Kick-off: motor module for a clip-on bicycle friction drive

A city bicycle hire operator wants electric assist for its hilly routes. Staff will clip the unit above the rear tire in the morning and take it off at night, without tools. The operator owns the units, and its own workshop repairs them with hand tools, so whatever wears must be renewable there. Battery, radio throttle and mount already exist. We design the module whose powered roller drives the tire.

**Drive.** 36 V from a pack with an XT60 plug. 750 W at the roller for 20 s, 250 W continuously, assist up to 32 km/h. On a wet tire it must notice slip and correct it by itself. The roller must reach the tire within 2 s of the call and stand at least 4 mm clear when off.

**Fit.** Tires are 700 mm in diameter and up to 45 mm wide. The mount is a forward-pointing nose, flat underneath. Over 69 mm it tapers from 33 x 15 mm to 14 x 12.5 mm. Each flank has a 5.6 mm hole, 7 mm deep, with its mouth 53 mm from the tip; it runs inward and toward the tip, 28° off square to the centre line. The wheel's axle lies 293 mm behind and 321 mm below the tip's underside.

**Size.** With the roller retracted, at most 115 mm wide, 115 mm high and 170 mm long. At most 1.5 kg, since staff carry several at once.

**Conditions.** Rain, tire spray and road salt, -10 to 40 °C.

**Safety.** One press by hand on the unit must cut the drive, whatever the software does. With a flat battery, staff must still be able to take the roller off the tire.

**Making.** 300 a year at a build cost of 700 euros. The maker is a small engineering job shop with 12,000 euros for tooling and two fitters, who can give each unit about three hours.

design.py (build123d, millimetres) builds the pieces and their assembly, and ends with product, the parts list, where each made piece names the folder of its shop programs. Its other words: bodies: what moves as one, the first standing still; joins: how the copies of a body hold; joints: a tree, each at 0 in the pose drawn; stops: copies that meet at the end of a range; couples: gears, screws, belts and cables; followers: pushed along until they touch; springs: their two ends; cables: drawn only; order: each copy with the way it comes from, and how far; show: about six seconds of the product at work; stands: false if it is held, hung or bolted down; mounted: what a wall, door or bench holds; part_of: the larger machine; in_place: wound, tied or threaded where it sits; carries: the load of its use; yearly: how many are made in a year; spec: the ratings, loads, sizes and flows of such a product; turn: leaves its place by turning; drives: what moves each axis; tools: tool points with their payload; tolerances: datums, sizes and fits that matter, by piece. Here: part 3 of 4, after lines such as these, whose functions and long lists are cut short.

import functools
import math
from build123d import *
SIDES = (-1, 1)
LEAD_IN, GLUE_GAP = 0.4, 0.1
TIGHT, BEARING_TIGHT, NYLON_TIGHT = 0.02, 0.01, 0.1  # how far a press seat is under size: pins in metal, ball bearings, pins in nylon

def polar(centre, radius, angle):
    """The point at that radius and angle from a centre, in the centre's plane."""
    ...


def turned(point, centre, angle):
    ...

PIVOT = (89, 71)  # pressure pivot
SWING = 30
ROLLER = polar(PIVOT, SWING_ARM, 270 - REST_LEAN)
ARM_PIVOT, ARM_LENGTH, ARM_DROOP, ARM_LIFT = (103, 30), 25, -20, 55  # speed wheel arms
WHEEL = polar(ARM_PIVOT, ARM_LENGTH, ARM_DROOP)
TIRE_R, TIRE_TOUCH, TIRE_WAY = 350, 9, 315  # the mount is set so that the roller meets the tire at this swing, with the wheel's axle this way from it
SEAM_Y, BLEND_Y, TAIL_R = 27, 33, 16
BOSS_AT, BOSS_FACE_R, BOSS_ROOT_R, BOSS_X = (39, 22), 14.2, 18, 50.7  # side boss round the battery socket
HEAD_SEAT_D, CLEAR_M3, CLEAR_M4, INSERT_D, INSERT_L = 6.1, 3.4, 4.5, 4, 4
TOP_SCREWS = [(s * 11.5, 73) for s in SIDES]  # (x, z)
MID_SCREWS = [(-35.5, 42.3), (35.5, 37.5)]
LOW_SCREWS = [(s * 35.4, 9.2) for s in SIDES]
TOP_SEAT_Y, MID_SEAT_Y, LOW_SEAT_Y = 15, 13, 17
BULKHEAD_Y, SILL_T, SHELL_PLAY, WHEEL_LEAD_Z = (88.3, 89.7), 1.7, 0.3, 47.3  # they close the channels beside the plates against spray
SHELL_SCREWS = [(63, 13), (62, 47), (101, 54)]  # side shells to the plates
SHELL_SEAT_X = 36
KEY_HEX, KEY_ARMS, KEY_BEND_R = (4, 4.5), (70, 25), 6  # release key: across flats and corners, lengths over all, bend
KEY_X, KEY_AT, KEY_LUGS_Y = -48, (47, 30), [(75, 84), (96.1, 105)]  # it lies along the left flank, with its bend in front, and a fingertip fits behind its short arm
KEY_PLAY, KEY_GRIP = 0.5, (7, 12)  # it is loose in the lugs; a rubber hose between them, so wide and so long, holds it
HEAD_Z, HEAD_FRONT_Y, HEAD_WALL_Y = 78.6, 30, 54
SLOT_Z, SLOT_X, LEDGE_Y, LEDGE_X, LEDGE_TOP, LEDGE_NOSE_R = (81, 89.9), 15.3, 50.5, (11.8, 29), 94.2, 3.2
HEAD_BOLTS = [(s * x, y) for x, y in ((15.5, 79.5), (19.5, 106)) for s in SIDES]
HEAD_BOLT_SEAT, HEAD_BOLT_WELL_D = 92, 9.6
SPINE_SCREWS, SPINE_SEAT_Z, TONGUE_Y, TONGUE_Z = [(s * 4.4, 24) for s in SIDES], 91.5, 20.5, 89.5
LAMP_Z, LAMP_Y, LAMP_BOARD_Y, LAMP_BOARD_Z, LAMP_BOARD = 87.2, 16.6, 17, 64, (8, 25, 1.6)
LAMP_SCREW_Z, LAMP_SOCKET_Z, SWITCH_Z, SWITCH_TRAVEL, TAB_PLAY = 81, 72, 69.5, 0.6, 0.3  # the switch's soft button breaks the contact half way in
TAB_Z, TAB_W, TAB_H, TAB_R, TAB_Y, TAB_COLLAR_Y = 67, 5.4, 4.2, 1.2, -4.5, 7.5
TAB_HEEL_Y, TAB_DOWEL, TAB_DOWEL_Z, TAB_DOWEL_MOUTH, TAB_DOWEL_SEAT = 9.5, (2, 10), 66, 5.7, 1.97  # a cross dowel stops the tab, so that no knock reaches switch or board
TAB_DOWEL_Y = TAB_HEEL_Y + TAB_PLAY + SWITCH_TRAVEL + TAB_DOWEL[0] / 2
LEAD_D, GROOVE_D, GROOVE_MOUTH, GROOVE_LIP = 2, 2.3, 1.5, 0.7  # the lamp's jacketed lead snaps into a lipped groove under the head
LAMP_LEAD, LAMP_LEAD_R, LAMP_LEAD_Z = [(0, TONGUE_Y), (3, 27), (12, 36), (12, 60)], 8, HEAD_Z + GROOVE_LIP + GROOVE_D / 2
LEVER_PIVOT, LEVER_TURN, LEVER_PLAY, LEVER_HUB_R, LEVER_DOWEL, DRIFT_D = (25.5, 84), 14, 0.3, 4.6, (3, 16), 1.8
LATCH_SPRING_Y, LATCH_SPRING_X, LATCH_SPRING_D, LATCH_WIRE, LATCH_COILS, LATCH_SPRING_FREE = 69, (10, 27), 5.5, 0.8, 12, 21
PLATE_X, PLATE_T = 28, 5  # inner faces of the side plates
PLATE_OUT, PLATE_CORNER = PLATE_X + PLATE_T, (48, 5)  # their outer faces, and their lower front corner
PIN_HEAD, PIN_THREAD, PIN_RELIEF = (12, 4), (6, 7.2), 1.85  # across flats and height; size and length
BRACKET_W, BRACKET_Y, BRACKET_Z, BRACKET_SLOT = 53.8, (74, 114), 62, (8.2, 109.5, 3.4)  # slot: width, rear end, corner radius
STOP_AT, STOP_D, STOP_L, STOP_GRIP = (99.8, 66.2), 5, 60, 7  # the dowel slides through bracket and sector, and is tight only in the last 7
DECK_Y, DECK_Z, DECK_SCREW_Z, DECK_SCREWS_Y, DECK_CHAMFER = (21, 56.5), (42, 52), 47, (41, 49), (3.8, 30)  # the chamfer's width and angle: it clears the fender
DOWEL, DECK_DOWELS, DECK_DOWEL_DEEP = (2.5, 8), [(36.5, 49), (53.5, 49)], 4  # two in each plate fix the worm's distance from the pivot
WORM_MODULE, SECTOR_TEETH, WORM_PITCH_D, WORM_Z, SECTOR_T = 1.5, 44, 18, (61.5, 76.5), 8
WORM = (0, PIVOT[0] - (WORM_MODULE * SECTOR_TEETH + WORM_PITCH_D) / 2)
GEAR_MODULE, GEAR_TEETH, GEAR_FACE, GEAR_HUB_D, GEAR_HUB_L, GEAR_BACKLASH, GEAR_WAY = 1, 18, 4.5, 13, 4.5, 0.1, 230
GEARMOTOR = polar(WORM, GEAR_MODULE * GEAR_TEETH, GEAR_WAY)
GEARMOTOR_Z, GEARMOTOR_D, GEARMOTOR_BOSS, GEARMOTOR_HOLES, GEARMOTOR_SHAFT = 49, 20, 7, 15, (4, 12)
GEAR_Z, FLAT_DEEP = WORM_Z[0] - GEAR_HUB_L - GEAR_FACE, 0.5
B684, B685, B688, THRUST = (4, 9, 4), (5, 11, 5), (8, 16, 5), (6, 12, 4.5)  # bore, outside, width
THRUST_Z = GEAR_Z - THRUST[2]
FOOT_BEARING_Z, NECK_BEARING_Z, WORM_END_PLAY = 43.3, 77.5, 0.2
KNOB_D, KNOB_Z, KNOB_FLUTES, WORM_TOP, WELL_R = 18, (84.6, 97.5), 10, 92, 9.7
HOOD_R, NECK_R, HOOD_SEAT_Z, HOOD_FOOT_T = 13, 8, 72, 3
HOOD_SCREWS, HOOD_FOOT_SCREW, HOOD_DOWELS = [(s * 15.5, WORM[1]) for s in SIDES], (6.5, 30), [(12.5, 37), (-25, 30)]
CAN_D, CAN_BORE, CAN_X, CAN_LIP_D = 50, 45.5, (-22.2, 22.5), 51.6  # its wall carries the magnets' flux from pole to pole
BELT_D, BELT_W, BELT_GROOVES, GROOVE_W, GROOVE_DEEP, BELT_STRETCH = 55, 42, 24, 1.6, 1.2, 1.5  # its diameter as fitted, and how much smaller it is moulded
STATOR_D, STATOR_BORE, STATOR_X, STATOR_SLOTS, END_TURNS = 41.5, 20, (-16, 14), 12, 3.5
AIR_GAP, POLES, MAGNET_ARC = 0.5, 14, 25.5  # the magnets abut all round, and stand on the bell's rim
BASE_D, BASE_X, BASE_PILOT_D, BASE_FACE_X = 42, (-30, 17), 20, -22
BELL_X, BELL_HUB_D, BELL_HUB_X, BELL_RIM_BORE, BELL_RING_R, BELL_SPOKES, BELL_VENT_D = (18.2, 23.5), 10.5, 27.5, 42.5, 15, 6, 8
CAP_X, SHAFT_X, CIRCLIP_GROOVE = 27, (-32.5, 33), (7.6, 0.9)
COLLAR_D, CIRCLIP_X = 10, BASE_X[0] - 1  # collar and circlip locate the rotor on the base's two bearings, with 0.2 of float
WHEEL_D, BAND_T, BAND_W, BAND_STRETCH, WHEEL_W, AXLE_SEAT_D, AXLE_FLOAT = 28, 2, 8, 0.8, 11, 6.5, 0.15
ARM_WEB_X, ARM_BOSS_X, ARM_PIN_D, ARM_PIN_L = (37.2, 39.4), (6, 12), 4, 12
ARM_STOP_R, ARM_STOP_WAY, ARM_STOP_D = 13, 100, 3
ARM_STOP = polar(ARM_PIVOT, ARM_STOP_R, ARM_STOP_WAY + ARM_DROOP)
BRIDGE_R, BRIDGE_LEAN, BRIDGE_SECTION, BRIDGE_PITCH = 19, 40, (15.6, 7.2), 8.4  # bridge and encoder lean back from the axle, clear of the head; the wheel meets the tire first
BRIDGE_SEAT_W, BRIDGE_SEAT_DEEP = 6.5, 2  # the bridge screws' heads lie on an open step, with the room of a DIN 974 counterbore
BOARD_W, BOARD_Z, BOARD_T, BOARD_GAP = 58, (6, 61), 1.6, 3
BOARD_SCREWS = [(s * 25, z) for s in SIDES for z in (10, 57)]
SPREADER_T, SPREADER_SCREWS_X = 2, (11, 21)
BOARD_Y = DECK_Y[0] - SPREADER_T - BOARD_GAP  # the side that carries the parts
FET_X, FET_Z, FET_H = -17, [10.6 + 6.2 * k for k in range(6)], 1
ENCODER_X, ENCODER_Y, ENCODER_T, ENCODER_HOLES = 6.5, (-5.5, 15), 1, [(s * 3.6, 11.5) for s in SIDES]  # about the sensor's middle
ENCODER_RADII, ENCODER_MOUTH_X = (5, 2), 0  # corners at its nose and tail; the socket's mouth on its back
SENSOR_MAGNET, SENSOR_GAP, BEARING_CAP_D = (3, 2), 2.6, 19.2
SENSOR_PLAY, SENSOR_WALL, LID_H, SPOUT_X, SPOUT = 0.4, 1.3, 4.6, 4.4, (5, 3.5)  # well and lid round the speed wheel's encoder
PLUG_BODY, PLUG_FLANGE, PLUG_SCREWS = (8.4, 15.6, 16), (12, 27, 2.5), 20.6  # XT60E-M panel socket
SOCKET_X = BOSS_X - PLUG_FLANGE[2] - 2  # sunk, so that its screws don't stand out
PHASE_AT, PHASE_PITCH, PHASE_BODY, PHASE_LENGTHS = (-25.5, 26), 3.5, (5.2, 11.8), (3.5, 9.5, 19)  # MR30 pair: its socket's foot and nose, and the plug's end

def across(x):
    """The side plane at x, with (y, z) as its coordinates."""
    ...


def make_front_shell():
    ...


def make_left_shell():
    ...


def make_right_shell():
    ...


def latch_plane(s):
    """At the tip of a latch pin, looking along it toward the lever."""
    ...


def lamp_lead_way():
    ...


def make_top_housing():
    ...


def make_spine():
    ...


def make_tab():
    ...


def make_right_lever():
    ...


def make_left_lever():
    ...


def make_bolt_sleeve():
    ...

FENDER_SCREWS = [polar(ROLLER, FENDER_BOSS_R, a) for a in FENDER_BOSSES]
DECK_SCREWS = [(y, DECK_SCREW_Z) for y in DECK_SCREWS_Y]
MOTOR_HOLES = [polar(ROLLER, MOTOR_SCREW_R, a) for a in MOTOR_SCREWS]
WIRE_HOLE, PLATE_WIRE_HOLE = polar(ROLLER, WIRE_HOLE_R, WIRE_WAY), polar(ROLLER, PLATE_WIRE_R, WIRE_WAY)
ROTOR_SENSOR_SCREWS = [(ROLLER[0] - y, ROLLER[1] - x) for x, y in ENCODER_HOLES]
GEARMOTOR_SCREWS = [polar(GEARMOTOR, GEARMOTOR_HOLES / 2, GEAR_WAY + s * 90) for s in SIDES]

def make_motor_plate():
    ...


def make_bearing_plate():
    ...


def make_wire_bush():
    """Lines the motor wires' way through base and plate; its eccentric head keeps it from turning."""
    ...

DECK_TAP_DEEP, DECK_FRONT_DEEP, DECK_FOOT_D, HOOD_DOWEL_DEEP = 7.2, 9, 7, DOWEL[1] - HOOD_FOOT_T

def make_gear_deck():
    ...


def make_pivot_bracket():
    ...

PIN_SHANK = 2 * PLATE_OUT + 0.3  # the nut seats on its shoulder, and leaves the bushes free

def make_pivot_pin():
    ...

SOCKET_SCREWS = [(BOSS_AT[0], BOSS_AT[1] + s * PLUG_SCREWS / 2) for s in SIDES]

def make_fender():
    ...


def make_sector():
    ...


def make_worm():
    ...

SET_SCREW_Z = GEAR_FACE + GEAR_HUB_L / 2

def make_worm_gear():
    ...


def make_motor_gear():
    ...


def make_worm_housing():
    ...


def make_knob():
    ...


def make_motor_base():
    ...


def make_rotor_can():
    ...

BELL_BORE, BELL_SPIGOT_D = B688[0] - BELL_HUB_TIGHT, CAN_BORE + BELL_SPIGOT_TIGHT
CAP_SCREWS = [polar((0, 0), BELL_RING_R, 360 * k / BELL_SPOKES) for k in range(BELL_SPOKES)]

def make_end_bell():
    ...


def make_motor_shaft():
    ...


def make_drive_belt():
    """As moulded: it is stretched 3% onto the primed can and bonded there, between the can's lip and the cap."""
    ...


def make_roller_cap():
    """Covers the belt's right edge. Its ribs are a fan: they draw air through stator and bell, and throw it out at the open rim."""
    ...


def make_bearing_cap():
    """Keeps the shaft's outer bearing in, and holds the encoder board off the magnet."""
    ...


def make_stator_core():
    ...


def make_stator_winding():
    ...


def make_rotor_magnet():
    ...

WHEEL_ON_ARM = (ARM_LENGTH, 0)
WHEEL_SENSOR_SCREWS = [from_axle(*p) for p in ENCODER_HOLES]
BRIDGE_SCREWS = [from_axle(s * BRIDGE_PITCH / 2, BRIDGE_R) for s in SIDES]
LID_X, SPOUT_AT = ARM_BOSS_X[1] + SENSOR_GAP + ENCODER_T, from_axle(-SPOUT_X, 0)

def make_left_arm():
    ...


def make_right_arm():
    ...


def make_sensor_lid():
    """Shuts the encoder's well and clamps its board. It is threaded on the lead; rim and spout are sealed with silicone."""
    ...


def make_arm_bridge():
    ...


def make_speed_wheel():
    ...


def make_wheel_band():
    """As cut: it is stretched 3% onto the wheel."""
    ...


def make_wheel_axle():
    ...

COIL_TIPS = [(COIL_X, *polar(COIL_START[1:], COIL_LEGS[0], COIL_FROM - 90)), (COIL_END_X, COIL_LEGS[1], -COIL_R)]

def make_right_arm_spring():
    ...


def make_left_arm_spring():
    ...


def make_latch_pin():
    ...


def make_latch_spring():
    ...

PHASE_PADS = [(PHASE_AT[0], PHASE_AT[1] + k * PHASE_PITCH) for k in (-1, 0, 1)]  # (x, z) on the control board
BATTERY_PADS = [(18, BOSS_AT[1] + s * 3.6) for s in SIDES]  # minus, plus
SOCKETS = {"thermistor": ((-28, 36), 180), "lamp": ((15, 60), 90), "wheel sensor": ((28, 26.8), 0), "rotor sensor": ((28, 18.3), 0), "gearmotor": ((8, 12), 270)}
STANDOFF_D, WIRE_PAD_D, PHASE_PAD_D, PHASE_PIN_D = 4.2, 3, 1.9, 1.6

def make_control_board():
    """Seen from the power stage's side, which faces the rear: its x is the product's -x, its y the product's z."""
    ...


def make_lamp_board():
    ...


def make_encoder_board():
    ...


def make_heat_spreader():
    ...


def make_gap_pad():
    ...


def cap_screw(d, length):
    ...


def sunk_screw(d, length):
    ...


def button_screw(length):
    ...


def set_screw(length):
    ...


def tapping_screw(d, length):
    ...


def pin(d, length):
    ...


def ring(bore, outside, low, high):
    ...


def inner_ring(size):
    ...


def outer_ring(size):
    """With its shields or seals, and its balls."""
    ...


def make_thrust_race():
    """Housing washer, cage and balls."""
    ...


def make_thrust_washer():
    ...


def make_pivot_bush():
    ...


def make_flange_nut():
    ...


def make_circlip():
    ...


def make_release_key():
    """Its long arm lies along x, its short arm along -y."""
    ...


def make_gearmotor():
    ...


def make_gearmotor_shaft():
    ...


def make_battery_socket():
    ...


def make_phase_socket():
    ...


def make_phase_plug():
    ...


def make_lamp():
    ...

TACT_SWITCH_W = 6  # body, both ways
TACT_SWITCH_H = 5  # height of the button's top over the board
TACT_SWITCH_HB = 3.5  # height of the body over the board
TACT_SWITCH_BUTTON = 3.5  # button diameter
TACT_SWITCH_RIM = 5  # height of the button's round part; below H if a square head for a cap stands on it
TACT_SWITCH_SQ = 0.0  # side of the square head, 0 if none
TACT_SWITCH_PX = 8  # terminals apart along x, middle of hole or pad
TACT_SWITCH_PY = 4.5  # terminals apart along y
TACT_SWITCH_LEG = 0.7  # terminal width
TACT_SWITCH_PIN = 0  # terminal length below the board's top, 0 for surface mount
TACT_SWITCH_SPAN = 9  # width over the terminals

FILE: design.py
def make_tact_switch_body():
    side, pin = TACT_SWITCH_W / 2, TACT_SWITCH_PX / 2
    leg = [(side - 0.3, 1), (side - 0.3, 1.3), (side + 0.7, 1.3), (side + 0.7, 0.3), (TACT_SWITCH_SPAN / 2, 0.3), (TACT_SWITCH_SPAN / 2, 0), (side + 0.4, 0), (side + 0.4, 1)]
    if TACT_SWITCH_PIN:  # kinked, so that it holds in the board until it is soldered
        leg = [(side - 0.3, 1), (side - 0.3, 1.3), (pin + 0.15, 1.3), (pin + 0.15, 0), (TACT_SWITCH_SPAN / 2, -1), (pin + 0.15, -2), (pin + 0.1, -TACT_SWITCH_PIN),
               (pin - 0.1, -TACT_SWITCH_PIN), (pin - 0.15, -2), (TACT_SWITCH_SPAN / 2 - 0.3, -1), (pin - 0.15, 0), (pin - 0.15, 1)]
    with BuildPart() as body:
        with Locations((0, 0, (TACT_SWITCH_HB - 0.4) / 2)):
            Box(TACT_SWITCH_W, TACT_SWITCH_W, TACT_SWITCH_HB - 0.4)
        with Locations((0, 0, TACT_SWITCH_HB - 0.2)):
            Box(TACT_SWITCH_W - 0.3, TACT_SWITCH_W - 0.3, 0.4)  # the steel cover
        with Locations(*[(s * 0.38 * TACT_SWITCH_W, t * 0.38 * TACT_SWITCH_W, TACT_SWITCH_HB + 0.1) for s in (-1, 1) for t in (-1, 1)]):
            Cylinder(0.07 * TACT_SWITCH_W, 0.2)  # the pegs that rivet it on
        with Locations((0, 0, TACT_SWITCH_HB)):
            Cylinder(TACT_SWITCH_BUTTON / 2 + 0.1, 3, mode=Mode.SUBTRACT)
        for y in (-TACT_SWITCH_PY / 2, TACT_SWITCH_PY / 2):
            with BuildSketch(Plane.XZ.offset(y)):
                with BuildLine():
                    Polyline(*leg, close=True)
                make_face()
                mirror(about=Plane.YZ)
            extrude(amount=TACT_SWITCH_LEG / 2, both=True)
    return body.part


def make_tact_switch_button():
    with BuildPart() as button:
        with Locations((0, 0, TACT_SWITCH_HB - 0.8)):
            Cylinder(TACT_SWITCH_BUTTON / 2, TACT_SWITCH_RIM - TACT_SWITCH_HB + 0.8, align=(Align.CENTER, Align.CENTER, Align.MIN))
        chamfer(button.faces().sort_by(Axis.Z)[-1].edges(), 0.15)
        if TACT_SWITCH_SQ:
            with Locations((0, 0, (TACT_SWITCH_RIM + TACT_SWITCH_H) / 2)):
                Box(TACT_SWITCH_SQ, TACT_SWITCH_SQ, TACT_SWITCH_H - TACT_SWITCH_RIM)  # a cap presses onto it
    return button.part


P_CLIP_NYLON_D = 3  # diameter of the cable or bundle that it holds
P_CLIP_NYLON_W = 10  # width of the band
P_CLIP_NYLON_T = 1.2  # thickness of the band
P_CLIP_NYLON_BEND = 1  # inner radius of the upper leg's bend
P_CLIP_NYLON_HOLE = 4.4  # screw hole
P_CLIP_NYLON_HX = 9.5  # from the cable's axis to the screw
P_CLIP_NYLON_END = 14.5  # from the cable's axis to the legs' end


def make_p_clip_nylon_band():
    r, b = P_CLIP_NYLON_D / 2 + P_CLIP_NYLON_T / 2, P_CLIP_NYLON_BEND + P_CLIP_NYLON_T / 2  # to the middle of the band: the loop, the upper leg's bend
    zl, zu = r + P_CLIP_NYLON_T / 2, 1.5 * P_CLIP_NYLON_T + 0.2
    fall = math.asin((zl - zu - b) / (r + b))
    xb = (r + b) * math.cos(fall)
    deg = math.degrees(fall)
    with BuildPart() as band:
        with BuildLine(Plane.XZ) as path:
            Line((P_CLIP_NYLON_END, P_CLIP_NYLON_T / 2), (0, P_CLIP_NYLON_T / 2))
            CenterArc((0, zl), r, -90, -270 - deg)
            CenterArc((xb, zu + b), b, 180 - deg, 90 + deg)
            Line((xb, zu), (P_CLIP_NYLON_END, zu))
        with BuildSketch(Plane(origin=(P_CLIP_NYLON_END, 0, P_CLIP_NYLON_T / 2), x_dir=(0, 1, 0), z_dir=(-1, 0, 0))):
            Rectangle(P_CLIP_NYLON_W, P_CLIP_NYLON_T)
        sweep(path=path.line)
        with Locations((P_CLIP_NYLON_HX, 0)):
            Cylinder(P_CLIP_NYLON_HOLE / 2, 10, mode=Mode.SUBTRACT)
        fillet(band.edges().filter_by(Axis.Z).group_by(Axis.X)[-1], 0.4 * P_CLIP_NYLON_W)  # the legs' rounded ends
    return band.part


# ======================================================================== assembly

def on_side(x, place=(0, 0), turn=0):
    """At a (y, z) place on a side plane, with the piece's z along the product's x."""
    return across(x).location * Location((*place, 0), (0, 0, turn))


def outward(s, x, place):
    """At a (y, z) place so far out on side s, with the piece's z pointing outward."""
    return Location((s * x, *place), (0, s * 90, 0))


def on_front(y, place=(0, 0)):
    """At an (x, z) place, with the piece's z pointing forward."""
    return Location((place[0], y, place[1]), (90, 0, 0))


def on_top(z, place, turn=0):
    return Location((*place, z), (0, 0, turn))


ON_ROLLER = on_side(0, ROLLER)
ON_ARMS = Location((0, *ARM_PIVOT), (ARM_DROOP, 0, 0))
ON_BOARD = Location(Plane((0, BOARD_Y - BOARD_T, 0), x_dir=(-1, 0, 0), z_dir=(0, 1, 0)))
ROLLER_BEARINGS_X = (BASE_X[0], BASE_X[1] - B688[2], PLATE_X)
ON_PHASE_PADS = Location((PHASE_AT[0], BOARD_Y, PHASE_AT[1]), (-90, 0, 0))
ROTOR_SENSOR_X = PLATE_OUT + SENSOR_GAP
MOTOR_GEAR_WAY = GEAR_WAY + 180 + 180 / GEAR_TEETH  # half a tooth on, so that the two gears mesh
SET_SCREW_R = GEAR_HUB_D / 2
SPRING_Z = sum(SLOT_Z) / 2
CLIP_AT, CLIP_Z = (HOOD_FOOT_SCREW[0] + P_CLIP_NYLON_HX, HOOD_FOOT_SCREW[1]), DECK_Z[1] + HOOD_FOOT_T
CLIP_TOP = CLIP_Z + 2 * P_CLIP_NYLON_T + 0.2

if __name__ == "__main__":
    assembly = Compound(children=[
        Location() * make_top_housing(),  # Top housing-1
        Location() * make_spine(),  # Spine-1
        *[on_top(TONGUE_Z, p) * ring(3, INSERT_D, -INSERT_L, 0) for p in SPINE_SCREWS],  # Spine insert
        *[on_top(SPINE_SEAT_Z, p) * button_screw(6) for p in SPINE_SCREWS],  # Spine screw
        Location() * make_tab(),  # Tab-1
        on_side(-TAB_DOWEL[1] / 2, (TAB_DOWEL_Y, TAB_DOWEL_Z)) * pin(*TAB_DOWEL),  # Tab dowel-1
        on_front(LAMP_BOARD_Y + LAMP_BOARD[2]) * make_lamp_board(),  # Lamp board-1
        on_front(LAMP_Y, (0, LAMP_Z)) * make_lamp(),  # Lamp-1
        on_front(LAMP_BOARD_Y, (0, SWITCH_Z)) * Rot(0, 0, 90) * make_tact_switch_body(),  # Switch body-1
        on_front(LAMP_BOARD_Y, (0, SWITCH_Z)) * Rot(0, 0, 90) * make_tact_switch_button(),  # Switch button-1
        Location((0, LAMP_BOARD_Y + LAMP_BOARD[2], LAMP_SCREW_Z), (-90, 0, 0)) * tapping_screw(2.2, 6.5),  # Lamp board screw-1
        Location() * make_left_lever(),  # Left lever-1
        Location() * make_right_lever(),  # Right lever-1
        *[on_top(HEAD_Z, (s * LEVER_PIVOT[0], LEVER_PIVOT[1])) * pin(*LEVER_DOWEL) for s in SIDES],  # Lever dowel
        *[latch_plane(s).location * make_latch_pin() for s in SIDES],  # Latch pin
        *[outward(s, LATCH_SPRING_X[0], (LATCH_SPRING_Y, SPRING_Z)) * make_latch_spring() for s in SIDES],  # Latch spring
        *[on_top(0, p) * make_bolt_sleeve() for p in HEAD_BOLTS],  # Bolt sleeve
        *[on_top(HEAD_BOLT_SEAT, p) * cap_screw(4, 25) for p in HEAD_BOLTS],  # Head bolt
        Location() * make_pivot_bracket(),  # Pivot bracket-1
        *[outward(s, BRACKET_W / 2, PIVOT) * make_pivot_bush() for s in SIDES],  # Pivot bush
        on_side(-SECTOR_T / 2, PIVOT) * make_sector(),  # Sector-1
        on_side(-STOP_L / 2, STOP_AT) * pin(STOP_D, STOP_L),  # Stop dowel-1
        on_side(-PLATE_OUT, PIVOT) * make_pivot_pin(),  # Pivot pin-1
        on_side(PIN_SHANK - PLATE_OUT, PIVOT) * make_flange_nut(),  # Pivot nut-1
        on_side(-PLATE_OUT) * make_motor_plate(),  # Motor plate-1
        on_side(PLATE_X) * make_bearing_plate(),  # Bearing plate-1
        Location() * make_gear_deck(),  # Gear deck-1
        *[outward(s, PLATE_X - DECK_DOWEL_DEEP, p) * pin(*DOWEL) for s in SIDES for p in DECK_DOWELS],  # Deck dowel
        *[outward(s, PLATE_OUT, p) * cap_screw(4, 10) for s in SIDES for p in DECK_SCREWS],  # Deck screw
        Location() * make_fender(),  # Fender-1
        *[outward(s, PLATE_OUT, p) * tapping_screw(2.9, 13) for s in SIDES for p in FENDER_SCREWS],  # Fender screw
        on_top(GEARMOTOR_Z, GEARMOTOR, GEAR_WAY + 90) * make_gearmotor(),  # Gearmotor-1
        on_top(GEARMOTOR_Z, GEARMOTOR, MOTOR_GEAR_WAY) * make_gearmotor_shaft(),  # Gearmotor shaft-1
        *[on_top(DECK_Z[1], p) * sunk_screw(2.5, 6) for p in GEARMOTOR_SCREWS],  # Gearmotor screw
        on_top(GEAR_Z, GEARMOTOR, MOTOR_GEAR_WAY) * make_motor_gear(),  # Motor gear-1
        on_top(GEAR_Z + SET_SCREW_Z, GEARMOTOR, MOTOR_GEAR_WAY) * outward(1, SET_SCREW_R, (0, 0)) * set_screw(5),  # Motor gear screw-1
        on_top(0, WORM, GEAR_WAY) * make_worm(),  # Worm-1
        on_top(GEAR_Z, WORM, GEAR_WAY) * make_worm_gear(),  # Worm shaft gear-1
        on_top(GEAR_Z + SET_SCREW_Z, WORM, GEAR_WAY) * outward(1, SET_SCREW_R, (0, 0)) * set_screw(4),  # Worm gear screw-1
        on_top(THRUST_Z, WORM) * make_thrust_race(),  # Thrust race-1
        on_top(THRUST_Z, WORM) * make_thrust_washer(),  # Thrust washer-1
        on_top(FOOT_BEARING_Z, WORM) * outer_ring(B684),  # Foot bearing outer ring-1

        on_top(FOOT_BEARING_Z, WORM) * inner_ring(B684),  # Foot bearing inner ring-1
        on_top(NECK_BEARING_Z, WORM) * outer_ring(B685),  # Neck bearing outer ring-1
        on_top(NECK_BEARING_Z, WORM) * inner_ring(B685),  # Neck bearing inner ring-1
        *[on_top(DECK_Z[1] - HOOD_DOWEL_DEEP, p) * pin(*DOWEL) for p in HOOD_DOWELS],  # Housing dowel
        Location() * make_worm_housing(),  # Worm housing-1
        *[on_top(HOOD_SEAT_Z, p) * cap_screw(3, 25) for p in HOOD_SCREWS],  # Housing screw
        on_top(CLIP_Z, CLIP_AT, 180) * make_p_clip_nylon_band(),  # Cable clamp-1
        on_top(CLIP_TOP, HOOD_FOOT_SCREW) * ring(3.2, 7, 0, 0.5),  # Clamp washer-1
        on_top(CLIP_TOP + 0.5, HOOD_FOOT_SCREW) * cap_screw(3, 14),  # Housing foot screw-1
        on_top(KNOB_Z[0], WORM, GEAR_WAY) * make_knob(),  # Knob-1
        ON_ROLLER * make_motor_base(),  # Motor base-1
        *[outward(-1, PLATE_OUT, p) * sunk_screw(4, 10) for p in MOTOR_HOLES],  # Motor screw
        Location() * make_wire_bush(),  # Wire bush-1
        ON_ROLLER * make_stator_core(),  # Stator core-1
        ON_ROLLER * make_stator_winding(),  # Stator winding-1
        *[on_side(x, ROLLER) * outer_ring(B688) for x in ROLLER_BEARINGS_X],  # Roller bearing outer ring
        *[on_side(x, ROLLER) * inner_ring(B688) for x in ROLLER_BEARINGS_X],  # Roller bearing inner ring
        ON_ROLLER * make_motor_shaft(),  # Motor shaft-1
        on_side(CIRCLIP_X, ROLLER) * make_circlip(),  # Circlip-1
        ON_ROLLER * make_end_bell(),  # End bell-1
        ON_ROLLER * make_rotor_can(),  # Rotor can-1
        *[on_side(0, ROLLER, 360 * k / POLES) * make_rotor_magnet() for k in range(POLES)],  # Rotor magnet
        ON_ROLLER * make_drive_belt(),  # Drive belt-1
        ON_ROLLER * make_roller_cap(),  # Roller cap-1
        *[ON_ROLLER * on_top(CAP_X, p) * sunk_screw(3, 8) for p in CAP_SCREWS],  # Roller cap screw
        on_side(SHAFT_X[1] - SENSOR_MAGNET[1], ROLLER) * pin(*SENSOR_MAGNET),  # Sensor magnet-1
        on_side(PLATE_OUT, ROLLER, 90) * make_bearing_cap(),  # Bearing cap-1
        outward(1, ROTOR_SENSOR_X + ENCODER_T, ROLLER) * Rot(180, 0, 0) * make_encoder_board(),  # Encoder board-1
        *[outward(1, ROTOR_SENSOR_X + ENCODER_T, p) * cap_screw(2, 8) for p in ROTOR_SENSOR_SCREWS],  # Rotor sensor screw
        *[outward(s, PLATE_X, ARM_PIVOT) * pin(ARM_PIN_D, ARM_PIN_L) for s in SIDES],  # Arm pivot dowel
        *[outward(s, PLATE_X, ARM_STOP) * pin(ARM_STOP_D, ARM_PIN_L) for s in SIDES],  # Arm stop dowel
        ON_ARMS * make_left_arm_spring(),  # Left arm spring-1
        ON_ARMS * make_right_arm_spring(),  # Right arm spring-1
        ON_ARMS * make_left_arm(),  # Left arm-1
        ON_ARMS * make_right_arm(),  # Right arm-1
        ON_ARMS * make_arm_bridge(),  # Arm bridge-1
        *[ON_ARMS * outward(-1, -ARM_BOSS_X[0], p) * ring(3, INSERT_D, -INSERT_L, 0) for p in BRIDGE_SCREWS],  # Bridge insert
        *[ON_ARMS * outward(-1, ARM_BOSS_X[1] - BRIDGE_SEAT_DEEP, p) * cap_screw(3, 20) for p in BRIDGE_SCREWS],  # Bridge screw
        *[outward(s, ARM_BOSS_X[0], WHEEL) * outer_ring(B685) for s in SIDES],  # Wheel bearing outer ring
        *[outward(s, ARM_BOSS_X[0], WHEEL) * inner_ring(B685) for s in SIDES],  # Wheel bearing inner ring
        on_side(0, WHEEL) * make_wheel_axle(),  # Wheel axle-1
        on_side(0, WHEEL) * make_speed_wheel(),  # Speed wheel-1
        on_side(0, WHEEL) * make_wheel_band(),  # Wheel band-1
        on_side(ARM_BOSS_X[1] - SENSOR_MAGNET[1], WHEEL) * pin(*SENSOR_MAGNET),  # Sensor magnet-2
        ON_ARMS * on_side(LID_X, WHEEL_ON_ARM, -BRIDGE_LEAN) * Rot(0, 180, 0) * make_encoder_board(),  # Encoder board-2
        ON_ARMS * make_sensor_lid(),  # Sensor lid-1
        *[ON_ARMS * outward(1, LID_X + LID_H, p) * tapping_screw(2.2, 13) for p in WHEEL_SENSOR_SCREWS],  # Wheel sensor screw
        on_front(DECK_Y[0]) * make_heat_spreader(),  # Heat spreader-1
        *[on_front(DECK_Y[0], p) * ring(3, STANDOFF_D, 0, SPREADER_T + BOARD_GAP) for p in BOARD_SCREWS],  # Standoff
        *[on_front(DECK_Y[0] - SPREADER_T, (x, DECK_SCREW_Z)) * button_screw(8) for x in SPREADER_SCREWS_X],  # Spreader screw
        on_front(DECK_Y[0] - SPREADER_T, (FET_X, (FET_Z[0] + FET_Z[-1]) / 2)) * make_gap_pad(),  # Gap pad-1
        ON_BOARD * make_control_board(),  # Control board-1
        ON_PHASE_PADS * make_phase_socket(),  # Phase socket-1
        ON_PHASE_PADS * make_phase_plug(),  # Phase plug-1
        *[on_front(BOARD_Y - BOARD_T, p) * cap_screw(3, 6) for p in BOARD_SCREWS],  # Board screw
        Location() * make_left_shell(),  # Left shell-1
        Location() * make_right_shell(),  # Right shell-1
        *[outward(s, SHELL_SEAT_X, p) * cap_screw(3, 8) for s in SIDES for p in SHELL_SCREWS],  # Shell screw
        on_side(SOCKET_X, BOSS_AT) * make_battery_socket(),  # Battery socket-1
        *[outward(1, SOCKET_X + PLUG_FLANGE[2], p) * tapping_screw(2.2, 9.5) for p in SOCKET_SCREWS],  # Socket screw
        *[on_front(SEAM_Y, p) * ring(3, INSERT_D, -INSERT_L, 0) for p in TOP_SCREWS + MID_SCREWS + LOW_SCREWS],  # Shell insert
        Location() * make_front_shell(),  # Front shell-1
        *[on_front(TOP_SEAT_Y, p) * cap_screw(3, 16) for p in TOP_SCREWS],  # Upper front screw
        *[on_front(MID_SEAT_Y, p) * cap_screw(3, 20) for p in MID_SCREWS],  # Middle front screw
        *[on_front(LOW_SEAT_Y, p) * cap_screw(3, 14) for p in LOW_SCREWS],  # Lower front screw
        on_side(KEY_X, KEY_AT) * make_release_key(),  # Release key-1
        on_front(KEY_LUGS_Y[1][0] - GLUE_GAP, (KEY_X, KEY_AT[1])) * ring(KEY_HEX[0] - TIGHT, KEY_GRIP[0], 0, KEY_GRIP[1]),  # Key grip-1
    ])


# ======================================================================== product

def copies(name, count=2, first=1):
    return [f"{name}-{k}" for k in range(first, first + count)]


def one(*names):
    return [f"{name}-1" for name in names]


def made(material, finish, *names, **words):
    return {name: {"folder": name.lower().replace(" ", "_"), "material": material, "finish": finish, **words} for name in names}


def bought(article, *names, **words):
    return {name: {"bought": article, **words} for name in names}


def joined(kind, parts, host):
    return [[part, host, kind] for part in parts]


def rings(name, k=1):
    return [f"{name} outer ring-{k}", f"{name} inner ring-{k}"]


def put(parts, way, travel):
    return {"put": parts, "from": list(way), "travel": travel}


def group(name, first, *steps):
    return {"group": name, "steps": [{"put": first}, *steps]}


def hinge(name, on, moves, at, axis, **words):
    return {"name": name, "type": "hinge", "on": on, "moves": moves, "at": list(at), "axis": list(axis), **words}


def on_arm(x, along, up):
    return [x, *turned((ARM_PIVOT[0] + along, ARM_PIVOT[1] + up), ARM_PIVOT, ARM_DROOP)]


def on_tire(swing):
    """The pivot at this swing, and the arms as far as the tire then lifts them."""
    axle = turned(polar(turned(ROLLER, PIVOT, TIRE_TOUCH), TIRE_R + BELT_D / 2, TIRE_WAY), PIVOT, -swing)
    far, way = math.dist(ARM_PIVOT, axle), math.atan2(axle[1] - ARM_PIVOT[1], axle[0] - ARM_PIVOT[0])
    opening = math.acos((far ** 2 + ARM_LENGTH ** 2 - (TIRE_R + WHEEL_D / 2) ** 2) / (2 * far * ARM_LENGTH))
    return {"pivot": swing, "arms": round(math.degrees(way + opening) - ARM_DROOP)}


def flat_way(angle):
    return *polar((0, 0), 1, angle), 0


LEFT, RIGHT, FRONT, REAR, ABOVE, BELOW = (-1, 0, 0), (1, 0, 0), (0, -1, 0), (0, 1, 0), (0, 0, 1), (0, 0, -1)
HANDS = {-1: "Left", 1: "Right"}
SHELL_GREEN, HEAD_GREEN, BLUE, INNER_GREY, STAINLESS = "#9db3ab plastic", "#66756f plastic", "#3f6fc0 plastic", "#8a918e plastic", "stainless steel"
GEARMOTOR_NAME = "gear motor 20 mm, 12 V 0.5 A, stall 1.5 A, 54 rpm, 0.5 N m, with Hall encoder"
SWITCH_NAME = "tactile switch 6 x 6 x 5, surface mount, sealed, silicone button, normally closed, 4 N"
THRUST_NAME = "thrust ball bearing F6-12M, 6 x 12 x 4.5"
TIRE_FORCE, TIRE_PUSH = 170, (0, *polar((0, 0), 1, TIRE_WAY - 180))  # the tire's push on the roller

PLUG_AXIS, PLUG_OUT = 1.5, 2  # of a JST SH plug: its cores over the board, and how far it stands out of its socket
SENSOR_CORES, CORE_D, PHASE_D = ("black rubber", "red rubber", "white rubber", "yellow rubber", "green rubber"), 0.8, 2.6
END_TURNS_X = STATOR_X[0] - END_TURNS - 0.6


def cable(d, finish, *points, body="case"):
    """Points are (place, direction), or (body, place, direction) where they lie on another body."""
    return {"d": d, "finish": finish, "through": [[p[0] if len(p) == 3 else body, list(p[-2]), list(p[-1])] for p in points]}


def lead(finishes, *points):
    """Thin cores that run together along one way."""
    bodies, places, ways = zip(*cable(CORE_D, None, *points)["through"])
    side, frames = Vector(1, 0, 0), []
    for place, way in zip(places, ways):
        ahead = Vector(way).normalized()
        side = side - ahead * side.dot(ahead)
        frames.append(Plane(place, x_dir=side, z_dir=ahead))
    spots = [polar((0, 0), 0.72 * CORE_D, 360 * k / len(finishes)) for k in range(len(finishes))]
    return [cable(CORE_D, finish, *zip(bodies, [frame.from_local_coords(spot) for frame in frames], ways)) for finish, spot in zip(finishes, spots)]


def forward(place, y):
    return (place[0], y, place[1]), FRONT


def into_socket(name):
    """The last two points of a lead: its plug's end, and the socket's mouth on the control board."""
    mouth, way = SOCKETS[name]
    (dx, dz), y = polar((0, 0), -1, way), BOARD_Y - BOARD_T - PLUG_AXIS
    return [((x, y, z), (dx, 0, dz)) for x, z in (polar(mouth, PLUG_OUT, way), mouth)]


def phase_wire(pad, way, z, finish):
    """From the winding through base and plate, forward outside the plate, and in to the plug."""
    hole = polar(WIRE_HOLE, 1.8, way)
    return cable(PHASE_D, finish, ((END_TURNS_X, *hole), LEFT), ((-PLATE_X - 1, *hole), LEFT), ((-38, hole[0] - 9.5, z), FRONT), ((-35.4, 47.5, z + 0.6), (0.7, -1, 0.1)),
                 ((-30.5, 42.6, pad[1] - 0.6), (1, -0.75, 0.1)), forward(pad, BOARD_Y + PHASE_LENGTHS[2] - 2))


def through_clip():
    return [forward((CLIP_AT[0], CLIP_Z + 2.7), CLIP_AT[1] + s * P_CLIP_NYLON_W / 2) for s in (1, -1)]


def in_groove(share):
    way = lamp_lead_way()
    return "head", (way @ share + Vector(0, 0, LAMP_LEAD_Z)), way % share


THERMISTOR_HOLE, LAMP_PLUG_Y = polar(WIRE_HOLE, 2.7, 110), LAMP_BOARD_Y + LAMP_BOARD[2] + PLUG_AXIS
WHEEL_JACKET_END = (31.5, 26, 30), (0.6, -1, -0.75)
CABLES = [
    *[cable(3.4, finish, ((SOCKET_X - 17, BOSS_AT[0], z), LEFT), forward((x, z), BOARD_Y + 11.8), forward((x, z), BOARD_Y))
      for (x, z), finish in zip(BATTERY_PADS, ("black rubber", "red rubber"))],
    *[phase_wire(pad, way, z, finish) for pad, way, z, finish in zip(PHASE_PADS, (290, 170, 50), (21.2, 24.2, 27.2), ("yellow rubber", "green rubber", "blue rubber"))],
    cable(1, "white rubber", ((END_TURNS_X, *THERMISTOR_HOLE), LEFT), ((-PLATE_OUT + 1, *THERMISTOR_HOLE), LEFT), ((-36, 60, 30), (0, -1, 0.7)), ((-35, 46, 35), FRONT),
          ((-33.5, 16.4, 36), FRONT), *into_socket("thermistor")),
    cable(0.9, "grey rubber", ((GEARMOTOR[0] + GEARMOTOR_D / 2 - 0.5, GEARMOTOR[1], 6), RIGHT), ((8, 24, 3.6), FRONT), ((8, 16.4, 3.6), FRONT), ((8, 12.9, 7.1), ABOVE),
          *into_socket("gearmotor")),
    *lead(SENSOR_CORES, *[((ROTOR_SENSOR_X + ENCODER_T + PLUG_AXIS, ROLLER[0], ROLLER[1] - ENCODER_MOUTH_X - out), BELOW) for out in (0, ENCODER_X)],
          ((38, 76.4, 16.2), FRONT), ((38, 66, 23), (0, -0.7, 1)), ((35.5, 50, 35), (-0.25, -1, 0)), ((31.4, 36, 32.5), (-0.1, -1, -0.5)), ((33.6, 16.5, 18.3), FRONT),
          *into_socket("rotor sensor")),
    cable(LEAD_D, "black rubber", *[("arms", on_arm(x, *SPOUT_AT), RIGHT) for x in (LID_X + PLUG_AXIS, PLATE_X)],
          ("arms", on_arm(35, 16, 6.5), (0, *polar((0, 0), 1, 150 + ARM_DROOP))), ((35.2, 103, WHEEL_LEAD_Z), FRONT),
          *[((PLATE_OUT + GROOVE_D / 2, y, WHEEL_LEAD_Z), FRONT) for y in (BULKHEAD_Y[1] + 2, BULKHEAD_Y[0] - 2)], ((36.5, 68, 40), (0, -1, -0.25)), ((34.8, 48, 38.3), (-0.4, -1, 0)),
          ((29, 34, 36.5), (-0.1, -1, -0.45)), WHEEL_JACKET_END),
    *lead(SENSOR_CORES[:4], WHEEL_JACKET_END, ((34.6, 17.5, 26.8), FRONT), *into_socket("wheel sensor")),  # the wheel lead's cores
    cable(LEAD_D, "black rubber", *[("head", (0, LAMP_PLUG_Y, LAMP_SOCKET_Z + out), ABOVE) for out in (0, PLUG_OUT)], *[in_groove(share) for share in (0.19, 0.35, 0.55, 0.95)],
          ("head", (LAMP_LEAD[-1][0], 69, 71), (0, 0.1, -1)), ((19, 63, 62), (0.55, -1, -0.15)), ((20.5, 46, 59), (-0.35, -1, -0.15)), *through_clip()),
    cable(P_CLIP_NYLON_D, "black rubber", *through_clip()),  # sleeve that the clamp grips
    *lead(SENSOR_CORES[:3], through_clip()[1], ((15.7, 20.8, 61.5), (0, -0.2, 1)), ((15.3, 16.6, 65.5), FRONT), *into_socket("lamp")),  # the lamp lead's cores
]

product = {
    "name": "Clip-on friction drive, motor module",
    "yearly": 300,
    "part_of": "bicycle",
    "stands": False,
    "mounted": ["Top housing-1"],
    "pieces": {
        **made("PA12", SHELL_GREEN, "Front shell", "Left shell", "Right shell"),
        **made("PA12", HEAD_GREEN, "Top housing"),
        **made("PA12", BLUE, "Spine", "Tab", "Knob"),
        **made("PA12", "silver paint", "Left lever", "Right lever"),
        **made("PA12", INNER_GREY, "Fender", "Worm housing", "Roller cap", "Bearing cap", "Wire bush", "Left arm", "Right arm", "Arm bridge", "Speed wheel", "Sensor lid"),
        **made("aluminium 6061-T6", "aluminium", "Motor plate", "Bearing plate", "Gear deck", "Pivot bracket", "Motor base", "End bell"),
        **made("aluminium 5052-H32", "aluminium", "Heat spreader"),
        **made("phosphor bronze", "bronze", "Sector"),
        **made("brass C360", "brass", "Motor gear", "Worm shaft gear"),
        **made("steel C45", "steel", "Worm"),
        **made("steel C45", "zinc steel", "Rotor can"),
        **made("stainless steel 303", STAINLESS, "Motor shaft", "Wheel axle", "Latch pin", "Bolt sleeve"),
        **made("stainless steel 303", STAINLESS, "Pivot pin",
               threads=[{"male": True, "d": PIN_THREAD[0], "pitch": 1, "from": [0, 0, PIN_SHANK + PIN_RELIEF], "to": [0, 0, PIN_SHANK + PIN_THREAD[1]]}]),
        **made("stainless spring steel 301", STAINLESS, "Latch spring"),
        **made("stainless spring steel 301", STAINLESS, "Left arm spring", "Right arm spring", flexible=True),
        **made("rubber", "black rubber", "Drive belt"),
        **made("TPU", "black rubber", "Wheel band"),
        **made("FR4", "green", "Control board", "Lamp board", "Encoder board"),
        **bought("ISO4762 M3x16", "Upper front screw", finish=STAINLESS),
        **bought("ISO4762 M3x20", "Middle front screw", "Bridge screw", finish=STAINLESS),
        **bought("ISO4762 M3x14", "Lower front screw", "Housing foot screw", finish=STAINLESS),
        **bought("ISO7089 M3", "Clamp washer", finish=STAINLESS),
        **bought("ISO4762 M3x8", "Shell screw", finish=STAINLESS),
        **bought("ISO4762 M3x6", "Board screw", finish=STAINLESS),
        **bought("ISO7380 M3x6", "Spine screw", finish=STAINLESS),
        **bought("ISO4762 M4x10", "Deck screw", finish=STAINLESS),
        **bought("ISO4762 M3x25", "Housing screw", finish=STAINLESS),
        **bought("ISO4762 M4x25", "Head bolt", finish=STAINLESS),
        **bought("ISO4762 M2x8", "Rotor sensor screw", finish=STAINLESS),
        **bought("ISO7380 M3x8", "Spreader screw"),
        **bought("ISO10642 M4x10", "Motor screw", finish=STAINLESS),
        **bought("ISO10642 M3x8", "Roller cap screw", finish=STAINLESS),
        **bought("ISO10642 M2.5x6", "Gearmotor screw"),
        **bought("ISO4026 M3x5", "Motor gear screw"),
        **bought("ISO4026 M3x4", "Worm gear screw"),
        **bought("TAPPING 2.9x13", "Fender screw"),
        **bought("TAPPING 2.2x6.5", "Lamp board screw"),
        **bought("TAPPING 2.2x13", "Wheel sensor screw", finish=STAINLESS),
        **bought("TAPPING 2.2x9.5", "Socket screw"),
        **bought("INSERT M3x4", "Shell insert", "Spine insert", "Bridge insert"),
        **bought("STANDOFF M3x5", "Standoff"),
        **bought("ISO2338 5x60", "Stop dowel"),
        **bought("ISO2338 4x12", "Arm pivot dowel"),
        **bought("ISO2338 3x12", "Arm stop dowel"),
        **bought("ISO2338 3x16", "Lever dowel"),
        **bought("ISO2338 2.5x8", "Deck dowel", "Housing dowel"),
        **bought("ISO2338 2x10", "Tab dowel"),
        # Roller and speed wheel run in the tire's spray, so their bearings have lip seals.
        **bought("sealed ball bearing 688-2RS, 8 x 16 x 5", "Roller bearing outer ring", "Roller bearing inner ring", material="bearing steel"),
        **bought("sealed ball bearing 685-2RS, 5 x 11 x 5", "Wheel bearing outer ring", "Wheel bearing inner ring", material="bearing steel"),
        **bought("BEARING 685", "Neck bearing outer ring", "Neck bearing inner ring"),
        **bought("BEARING 684", "Foot bearing outer ring", "Foot bearing inner ring"),
        **bought(THRUST_NAME, "Thrust race", material="bearing steel", grams=1.3),
        **bought(THRUST_NAME, "Thrust washer", material="bearing steel", grams=0.8),
        **bought("flanged plain bush 8 x 10 x 10, flange 15, plastic", "Pivot bush", material="filled pa6 with solid lubricant", finish="dark grey plastic", grams=0.55),
        **bought("serrated flange nut M6, class 8, zinc plated, DIN 6923", "Pivot nut", material="steel", finish="zinc steel", grams=3.8,
                 threads=[{"male": False, "d": PIN_THREAD[0], "pitch": 1, "from": [0, 0, 0], "to": [0, 0, 6]}]),
        **bought("shaft circlip DIN 471 8 x 0.8, groove 7.6 x 0.9", "Circlip", material="spring steel", finish="blackened steel", grams=0.235, flexible=True),
        **bought("neodymium disc magnet 3 x 2, N42SH, magnetised across its diameter", "Sensor magnet", material="neodymium", finish="nickel", grams=0.11),
        **bought("neodymium arc magnet N42SH, 30 x 10 x 1.5, nickel plated", "Rotor magnet", material="neodymium", finish="nickel", grams=3.3),
        **bought("lamination stack 41.5 x 20 x 30, 12 slots, 0.35 sheet, epoxy insulated", "Stator core", material="electrical steel", finish="dark grey paint", grams=135),
        **bought("enamelled copper winding wire, 12 coils in three phases, 36 V, 11 A continuous, 26 A 750 W peak, class H, lacquered, with thermistor", "Stator winding", material="copper", finish="copper", grams=65),
        **bought(GEARMOTOR_NAME, "Gearmotor", material="steel", finish="zinc steel", grams=44,
                 threads=[{"male": False, "d": 2.5, "pitch": 0.45, "from": [s * GEARMOTOR_HOLES / 2, 0, 0], "to": [s * GEARMOTOR_HOLES / 2, 0, -4]} for s in SIDES]),
        **bought(GEARMOTOR_NAME, "Gearmotor shaft", material="steel", finish="steel", grams=1.5),
        **bought("XT60E-M panel socket, 2 poles, 60 V 30 A", "Battery socket", material="PA6", finish="black plastic", grams=5),
        **bought("MR30 board socket, 3 poles, keyed, 30 A peak", "Phase socket", material="PA6", finish="yellow plastic", grams=1.2),
        **bought("MR30 cable plug, 3 poles, keyed, 30 A peak", "Phase plug", material="PA6", finish="yellow plastic", grams=1.8),
        **bought("silicone thermal gap pad 37 x 7 x 2.5, 6 W/mK", "Gap pad", material="silicone", finish="grey rubber", grams=1.5),
        **bought("nylon P-clip 3 mm, 10 wide, M4, black", "Cable clamp", material="pa6", finish="black plastic", grams=0.5, flexible=True),
        **bought("LED 5", "Lamp", finish="#dfe2df plastic"),
        **bought("hex key 4 mm, 70 x 25, stainless", "Release key", material="stainless steel", finish=STAINLESS, grams=9.6),
        **bought("EPDM rubber hose 4 x 7, 60 Shore A, cut 12 long", "Key grip", material="rubber", finish="black rubber", grams=0.4, flexible=True),
        **bought(SWITCH_NAME, "Switch body", material="pa6", finish="black plastic", grams=0.25),
        **bought(SWITCH_NAME, "Switch button", material="pom", finish="grey plastic", grams=0.034),
    },
    "bodies": {
        "head": one("Top housing", "Spine", "Pivot bracket", "Sector"),
        "case": [
            *one("Front shell", "Left shell", "Right shell", "Motor plate", "Bearing plate", "Gear deck", "Fender", "Worm housing", "Pivot pin", "Pivot nut", "Gearmotor",
                 "Thrust race", "Foot bearing outer ring", "Neck bearing outer ring", "Housing foot screw", "Cable clamp", "Clamp washer", "Motor base", "Stator core", "Stator winding", "Wire bush", "Bearing cap",
                 "Encoder board", "Heat spreader", "Gap pad", "Control board", "Phase socket", "Phase plug", "Battery socket", "Left arm spring", "Right arm spring", "Release key", "Key grip"),
            *[c for name in ("Gearmotor screw", "Housing screw", "Housing dowel", "Rotor sensor screw", "Arm pivot dowel", "Arm stop dowel", "Spreader screw", "Socket screw",
                             "Upper front screw", "Middle front screw", "Lower front screw") for c in copies(name)],
            *[c for name in ("Deck screw", "Deck dowel", "Fender screw", "Motor screw", "Standoff", "Board screw") for c in copies(name, 4)],
            *copies("Roller bearing outer ring", 3), *copies("Shell screw", 6), *copies("Shell insert", 6)],
        "worm": one("Worm", "Worm shaft gear", "Worm gear screw", "Knob", "Thrust washer", "Foot bearing inner ring", "Neck bearing inner ring"),
        "gearmotor output": one("Gearmotor shaft", "Motor gear", "Motor gear screw"),
        "rotor": [*one("Motor shaft", "Circlip", "End bell", "Rotor can", "Drive belt", "Roller cap", "Sensor magnet"),
                  *copies("Rotor magnet", POLES), *copies("Roller cap screw", BELL_SPOKES), *copies("Roller bearing inner ring", 3)],
        "arms": [*one("Left arm", "Right arm", "Arm bridge", "Sensor lid"), "Encoder board-2",
                 *[c for name in ("Bridge insert", "Bridge screw", "Wheel bearing outer ring", "Wheel sensor screw") for c in copies(name)]],
        "wheel": [*one("Wheel axle", "Speed wheel", "Wheel band"), "Sensor magnet-2", *copies("Wheel bearing inner ring")],
        "left lever": ["Left lever-1", "Latch pin-1"],
        "right lever": ["Right lever-1", "Latch pin-2"],
        "tab": ["Tab-1"],
        "switch button": ["Switch button-1"],
    },
    "joins": [
        *joined("press", copies("Spine insert") + copies("Lever dowel") + copies("Bolt sleeve", 4), "Top housing-1"), ["Tab dowel-1", "Spine-1", "press"],
        *joined("solder", one("Lamp", "Switch body"), "Lamp board-1"),
        ["Latch pin-1", "Left lever-1", "press"], ["Latch pin-2", "Right lever-1", "press"],
        *joined("press", [*copies("Pivot bush"), "Stop dowel-1"], "Pivot bracket-1"),
        *joined("press", one("Arm pivot dowel", "Arm stop dowel"), "Motor plate-1"),
        *joined("press", ["Arm pivot dowel-2", "Arm stop dowel-2"], "Bearing plate-1"), ["Roller bearing outer ring-3", "Bearing plate-1", "glue"],
        *joined("press", ["Foot bearing outer ring-1", *copies("Deck dowel", 4), *copies("Housing dowel")], "Gear deck-1"), ["Neck bearing outer ring-1", "Worm housing-1", "press"],
        *joined("press", one("Foot bearing inner ring", "Neck bearing inner ring"), "Worm-1"), ["Knob-1", "Worm-1", "glue"],
        *joined("press", copies("Roller bearing outer ring"), "Motor base-1"),
        ["Stator core-1", "Motor base-1", "glue"], ["Stator winding-1", "Stator core-1", "linked"], ["Wire bush-1", "Motor base-1", "glue"],
        *joined("press", [*copies("Roller bearing inner ring", 3), "End bell-1"], "Motor shaft-1"),
        ["Circlip-1", "Motor shaft-1", "snap"], ["Sensor magnet-1", "Motor shaft-1", "glue"], ["End bell-1", "Rotor can-1", "press"],
        *joined("glue", [*copies("Rotor magnet", POLES), "Drive belt-1"], "Rotor can-1"),
        ["Wheel bearing outer ring-1", "Left arm-1", "press"],
        *joined("press", [*copies("Bridge insert"), "Wheel bearing outer ring-2"], "Right arm-1"),
        *joined("press", [*copies("Wheel bearing inner ring"), "Speed wheel-1"], "Wheel axle-1"),
        ["Sensor magnet-2", "Wheel axle-1", "glue"], ["Wheel band-1", "Speed wheel-1", "press"],
        *joined("press", copies("Standoff", 4), "Heat spreader-1"), ["Gap pad-1", "Heat spreader-1", "glue"],
        ["Phase socket-1", "Control board-1", "solder"], ["Phase plug-1", "Phase socket-1", "press"],
        *joined("press", [f"Shell insert-{k}" for k in (1, 3, 5)], "Left shell-1"), ["Key grip-1", "Left shell-1", "glue"], ["Release key-1", "Key grip-1", "press"],
        *joined("press", [f"Shell insert-{k}" for k in (2, 4, 6)], "Right shell-1"),
    ],
    "tolerances": {
        "End bell": {"features": [{"at": [BELL_SPIGOT_D / 2, 0, BELL_X[0]], "size": [-0.02, 0], "ra": 0.8}]},
        "Rotor can": {"features": [{"at": [CAN_BORE / 2, 0, BELL_X[0]], "size": "H7", "ra": 0.8}]},
    },
    "joints": [
        hinge("pivot", "head", "case", (0, *PIVOT), RIGHT, range=[0, SWING]),
        hinge("worm", "case", "worm", (*WORM, PIVOT[1]), ABOVE),
        hinge("gearmotor", "case", "gearmotor output", (*GEARMOTOR, GEARMOTOR_Z), ABOVE),
        hinge("roller", "case", "rotor", (0, *ROLLER), RIGHT),
        hinge("arms", "case", "arms", (0, *ARM_PIVOT), RIGHT, range=[0, ARM_LIFT]),
        hinge("speed wheel", "arms", "wheel", (0, *WHEEL), RIGHT),
        *[hinge(f"{hand.lower()} lever", "head", f"{hand.lower()} lever", (s * LEVER_PIVOT[0], LEVER_PIVOT[1], SPRING_Z), (0, 0, -s), range=[0, LEVER_TURN])
          for s, hand in HANDS.items()],
        {"name": "tab", "type": "slide", "on": "head", "moves": "tab", "at": [0, TAB_COLLAR_Y, TAB_Z], "axis": REAR, "range": [0, TAB_PLAY + SWITCH_TRAVEL]},
        {"name": "switch", "type": "slide", "on": "head", "moves": "switch button", "at": [0, LAMP_BOARD_Y - TACT_SWITCH_H, SWITCH_Z], "axis": REAR, "range": [0, SWITCH_TRAVEL]},
    ],
    "stops": [
        *[{"joint": "pivot", "at": at, "between": ["Motor plate-1", "Stop dowel-1"]} for at in (0, SWING)],
        *[{"joint": "arms", "at": at, "between": ["Left arm-1", "Arm stop dowel-1"]} for at in (0, ARM_LIFT)],
        *[{"joint": f"{hand.lower()} lever", "at": at, "between": [f"{hand} lever-1", "Top housing-1"]} for hand in HANDS.values() for at in (0, LEVER_TURN)],
        {"joint": "tab", "at": 0, "between": ["Tab-1", "Spine-1"]}, {"joint": "tab", "at": TAB_PLAY + SWITCH_TRAVEL, "between": ["Tab-1", "Tab dowel-1"]},
    ],
    "couples": [
        {"follows": "worm", "drive": "pivot", "ratio": -SECTOR_TEETH, "between": ["Worm-1", "Sector-1"]},
        {"follows": "gearmotor", "drive": "worm", "ratio": -1, "between": ["Motor gear-1", "Worm shaft gear-1"]},
    ],
    "followers": [{"joint": "switch", "between": ["Switch button-1", "Tab-1"], "toward": -1}],
    "springs": [
        *[{"copy": f"Latch spring-{k}", "from": ["head", [s * LATCH_SPRING_X[0], LATCH_SPRING_Y, SPRING_Z]],
           "to": [f"{hand.lower()} lever", [s * LATCH_SPRING_X[1], LATCH_SPRING_Y, SPRING_Z]]} for k, (s, hand) in enumerate(HANDS.items(), 1)],
        *[{"copy": f"{hand} arm spring-1", "from": ["case", on_arm(s * COIL_TIPS[0][0], *COIL_TIPS[0][1:])],
           "to": ["arms", on_arm(s * COIL_TIPS[1][0], *COIL_TIPS[1][1:])]} for s, hand in HANDS.items()],
    ],
    "drives": [
        {"joint": "pivot", "by": ["Gearmotor-1", "Gearmotor shaft-1"], "rated": 5, "peak": 8, "speed": 7.3},
        {"joint": "roller", "by": ["Stator core-1", "Rotor can-1"], "rated": 1, "peak": 2.4, "speed": 18600},
    ],
    "tools": [{"on": "Motor base-1", "at": [0, *ROLLER], "payload_kg": round(TIRE_FORCE / 9.81, 1)}],
    "carries": [{"on": ["Drive belt-1"], "newtons": TIRE_FORCE, "way": TIRE_PUSH}],
    # Rails: battery 36 V, 26 A peak, from the keyed XT60 socket on two soldered wires (the pack holds fuse and protection); 12 V 1.5 A and 3.3 V 0.1 A from
    #   two step-down converters; the drive rail, 12 V 0.6 A, which the stop latch switches, and which alone feeds the gate drivers and the gearmotor's H-bridge.
    # Stop: the tab breaks a normally closed loop. That, a broken lead or 38 A in the shunt clears the latch and drops the drive rail, whatever the processor does.
    # Roller motor: six MOSFETs on 36 V, three phase wires with a keyed MR30 plug. Its thermistor: an analogue input, white pair.
    #   Its absolute encoder, which commutates it from standstill: 3.3 V, SSI, five thin cores.
    # Gearmotor: H-bridge on the drive rail, limited by resistors to 0.49 A (8 N m) toward the tire and to 0.23 A (3 N m, 55 N at the head's nose) while the
    #   gap under the head closes; it homes on its stop at that lower limit. Its encoder: 3.3 V, two inputs; one grey ribbon of six cores.
    # Speed wheel encoder: 3.3 V through a resettable fuse, I2C, a jacketed lead of four cores with a loop past the arms' pivot.
    # Lamp and stop loop: 3.3 V, one output and the latch's input, a jacketed lead of three cores with a plug at each end and a loop past the pressure pivot.
    # No brake and no fan motor.
    "cables": CABLES,

    "order": [
        # The rotor is balanced before it goes into the base, with epoxy in the bell's recess
        group("rotor", ["End bell-1"],
              put(["Motor shaft-1"], LEFT, 20), put(["Sensor magnet-1"], RIGHT, 5), put(["Rotor can-1"], LEFT, 10), *[put(copies("Rotor magnet", POLES)[k::2], LEFT, 40) for k in (0, 1)],
              put(["Drive belt-1"], RIGHT, 48), put(["Roller cap-1"], RIGHT, 15), put(copies("Roller cap screw", BELL_SPOKES), RIGHT, 10)),
        group("stator", ["Stator core-1"], {"put": ["Stator winding-1"], "in_place": "wound"}),
        group("motor", ["Motor base-1"],
              put(rings("Roller bearing", 1), LEFT, 8), put(rings("Roller bearing", 2), RIGHT, 8), put(["Wire bush-1"], LEFT, 8), put(["@stator"], RIGHT, 40),
              put(["@rotor"], RIGHT, 55), put(["Circlip-1"], LEFT, 5)),
        group("worm shaft", ["Worm-1"], put(["Worm shaft gear-1"], BELOW, 20), put(["Worm gear screw-1"], flat_way(GEAR_WAY), 10)),
        group("hood", ["Worm housing-1"], put(rings("Neck bearing"), BELOW, 35)),
        group("worm drive", ["Gear deck-1"],
              put(copies("Housing dowel"), ABOVE, 8), put(rings("Foot bearing"), ABOVE, 12), put(one("Thrust race", "Thrust washer"), ABOVE, 8), put(one("Gearmotor", "Gearmotor shaft"), BELOW, 22),
              put(copies("Gearmotor screw"), ABOVE, 15), put(["Motor gear-1"], ABOVE, 12), put(["Motor gear screw-1"], flat_way(MOTOR_GEAR_WAY), 8),
              put(["@worm shaft"], ABOVE, 22), put(["@hood"], ABOVE, 45), put(copies("Housing screw"), ABOVE, 40), put(["Knob-1"], ABOVE, 10)),
        group("right plate", ["Bearing plate-1"], put(["Arm pivot dowel-2", "Arm stop dowel-2"], RIGHT, 8)),
        group("bracket", ["Pivot bracket-1"], put(["Pivot bush-1"], LEFT, 12), put(["Pivot bush-2"], RIGHT, 12), put(["Sector-1"], FRONT, 45), put(["Stop dowel-1"], LEFT, 60)),
        group("wheel", ["Speed wheel-1"], put(["Wheel band-1"], LEFT, 12), put(["Wheel axle-1"], RIGHT, 20), put(["Sensor magnet-2"], RIGHT, 5)),
        group("left arm", ["Left arm-1"], put(rings("Wheel bearing", 1), RIGHT, 8)),
        group("right arm", ["Right arm-1"],
              put(rings("Wheel bearing", 2), LEFT, 8), put(copies("Bridge insert"), LEFT, 6), put(["Encoder board-2"], RIGHT, 6), put(["Sensor lid-1"], RIGHT, 26),
              put(copies("Wheel sensor screw"), RIGHT, 15)),
        group("spreader", ["Heat spreader-1"], put(copies("Standoff", 4), REAR, 8), put(["Gap pad-1"], FRONT, 5)),
        group("left shell", ["Left shell-1"], put([f"Shell insert-{k}" for k in (1, 3, 5)], FRONT, 6), put(["Key grip-1"], LEFT, 15)),
        group("right shell", ["Right shell-1"], put([f"Shell insert-{k}" for k in (2, 4, 6)], FRONT, 6)),
        group("control board", ["Control board-1"], put(["Phase socket-1"], REAR, 5)),
        group("lamp board", ["Lamp board-1"], put(one("Switch body", "Switch button"), FRONT, 5), put(["Lamp-1"], FRONT, 6)),
        group("spine", ["Spine-1"], put(["Tab-1"], REAR, 36), put(["Tab dowel-1"], LEFT, 12), put(["@lamp board"], REAR, 24), put(["Lamp board screw-1"], REAR, 20)),
        group("top", ["Top housing-1"],
              put(copies("Spine insert"), ABOVE, 12), put(copies("Bolt sleeve", 4), ABOVE, 27), put(["Latch spring-1"], LEFT, 25), put(["Latch spring-2"], RIGHT, 25),
              put(["Left lever-1"], LEFT, 15), put(["Right lever-1"], RIGHT, 15), put(copies("Lever dowel"), BELOW, 18),
              put(["Latch pin-1"], latch_plane(-1).z_dir, 30), put(["Latch pin-2"], latch_plane(1).z_dir, 30), put(["@spine"], FRONT, 12), put(copies("Spine screw"), ABOVE, 14)),
        {"put": ["Motor plate-1"]},
        put(one("Arm pivot dowel", "Arm stop dowel"), LEFT, 8),
        put(["@motor"], RIGHT, 10), put(copies("Motor screw", 4), LEFT, 14),
        put(["Fender-1"], RIGHT, 64), put(copies("Fender screw"), LEFT, 15),
        put(["Pivot pin-1"], LEFT, 80), put(["@bracket"], RIGHT, 72) | {"turn": {"at": [0, *PIVOT], "axis": LEFT, "angle": 12}},
        put(["@right plate"], RIGHT, 22), put(["Pivot nut-1"], RIGHT, 10),
        put(["@worm drive"], FRONT, 30), put(copies("Deck dowel"), LEFT, 10), put(copies("Deck dowel", 2, 3), RIGHT, 10),
        put(copies("Deck screw"), LEFT, 12), put(copies("Deck screw", 2, 3), RIGHT, 12), put(copies("Fender screw", 2, 3), RIGHT, 15),
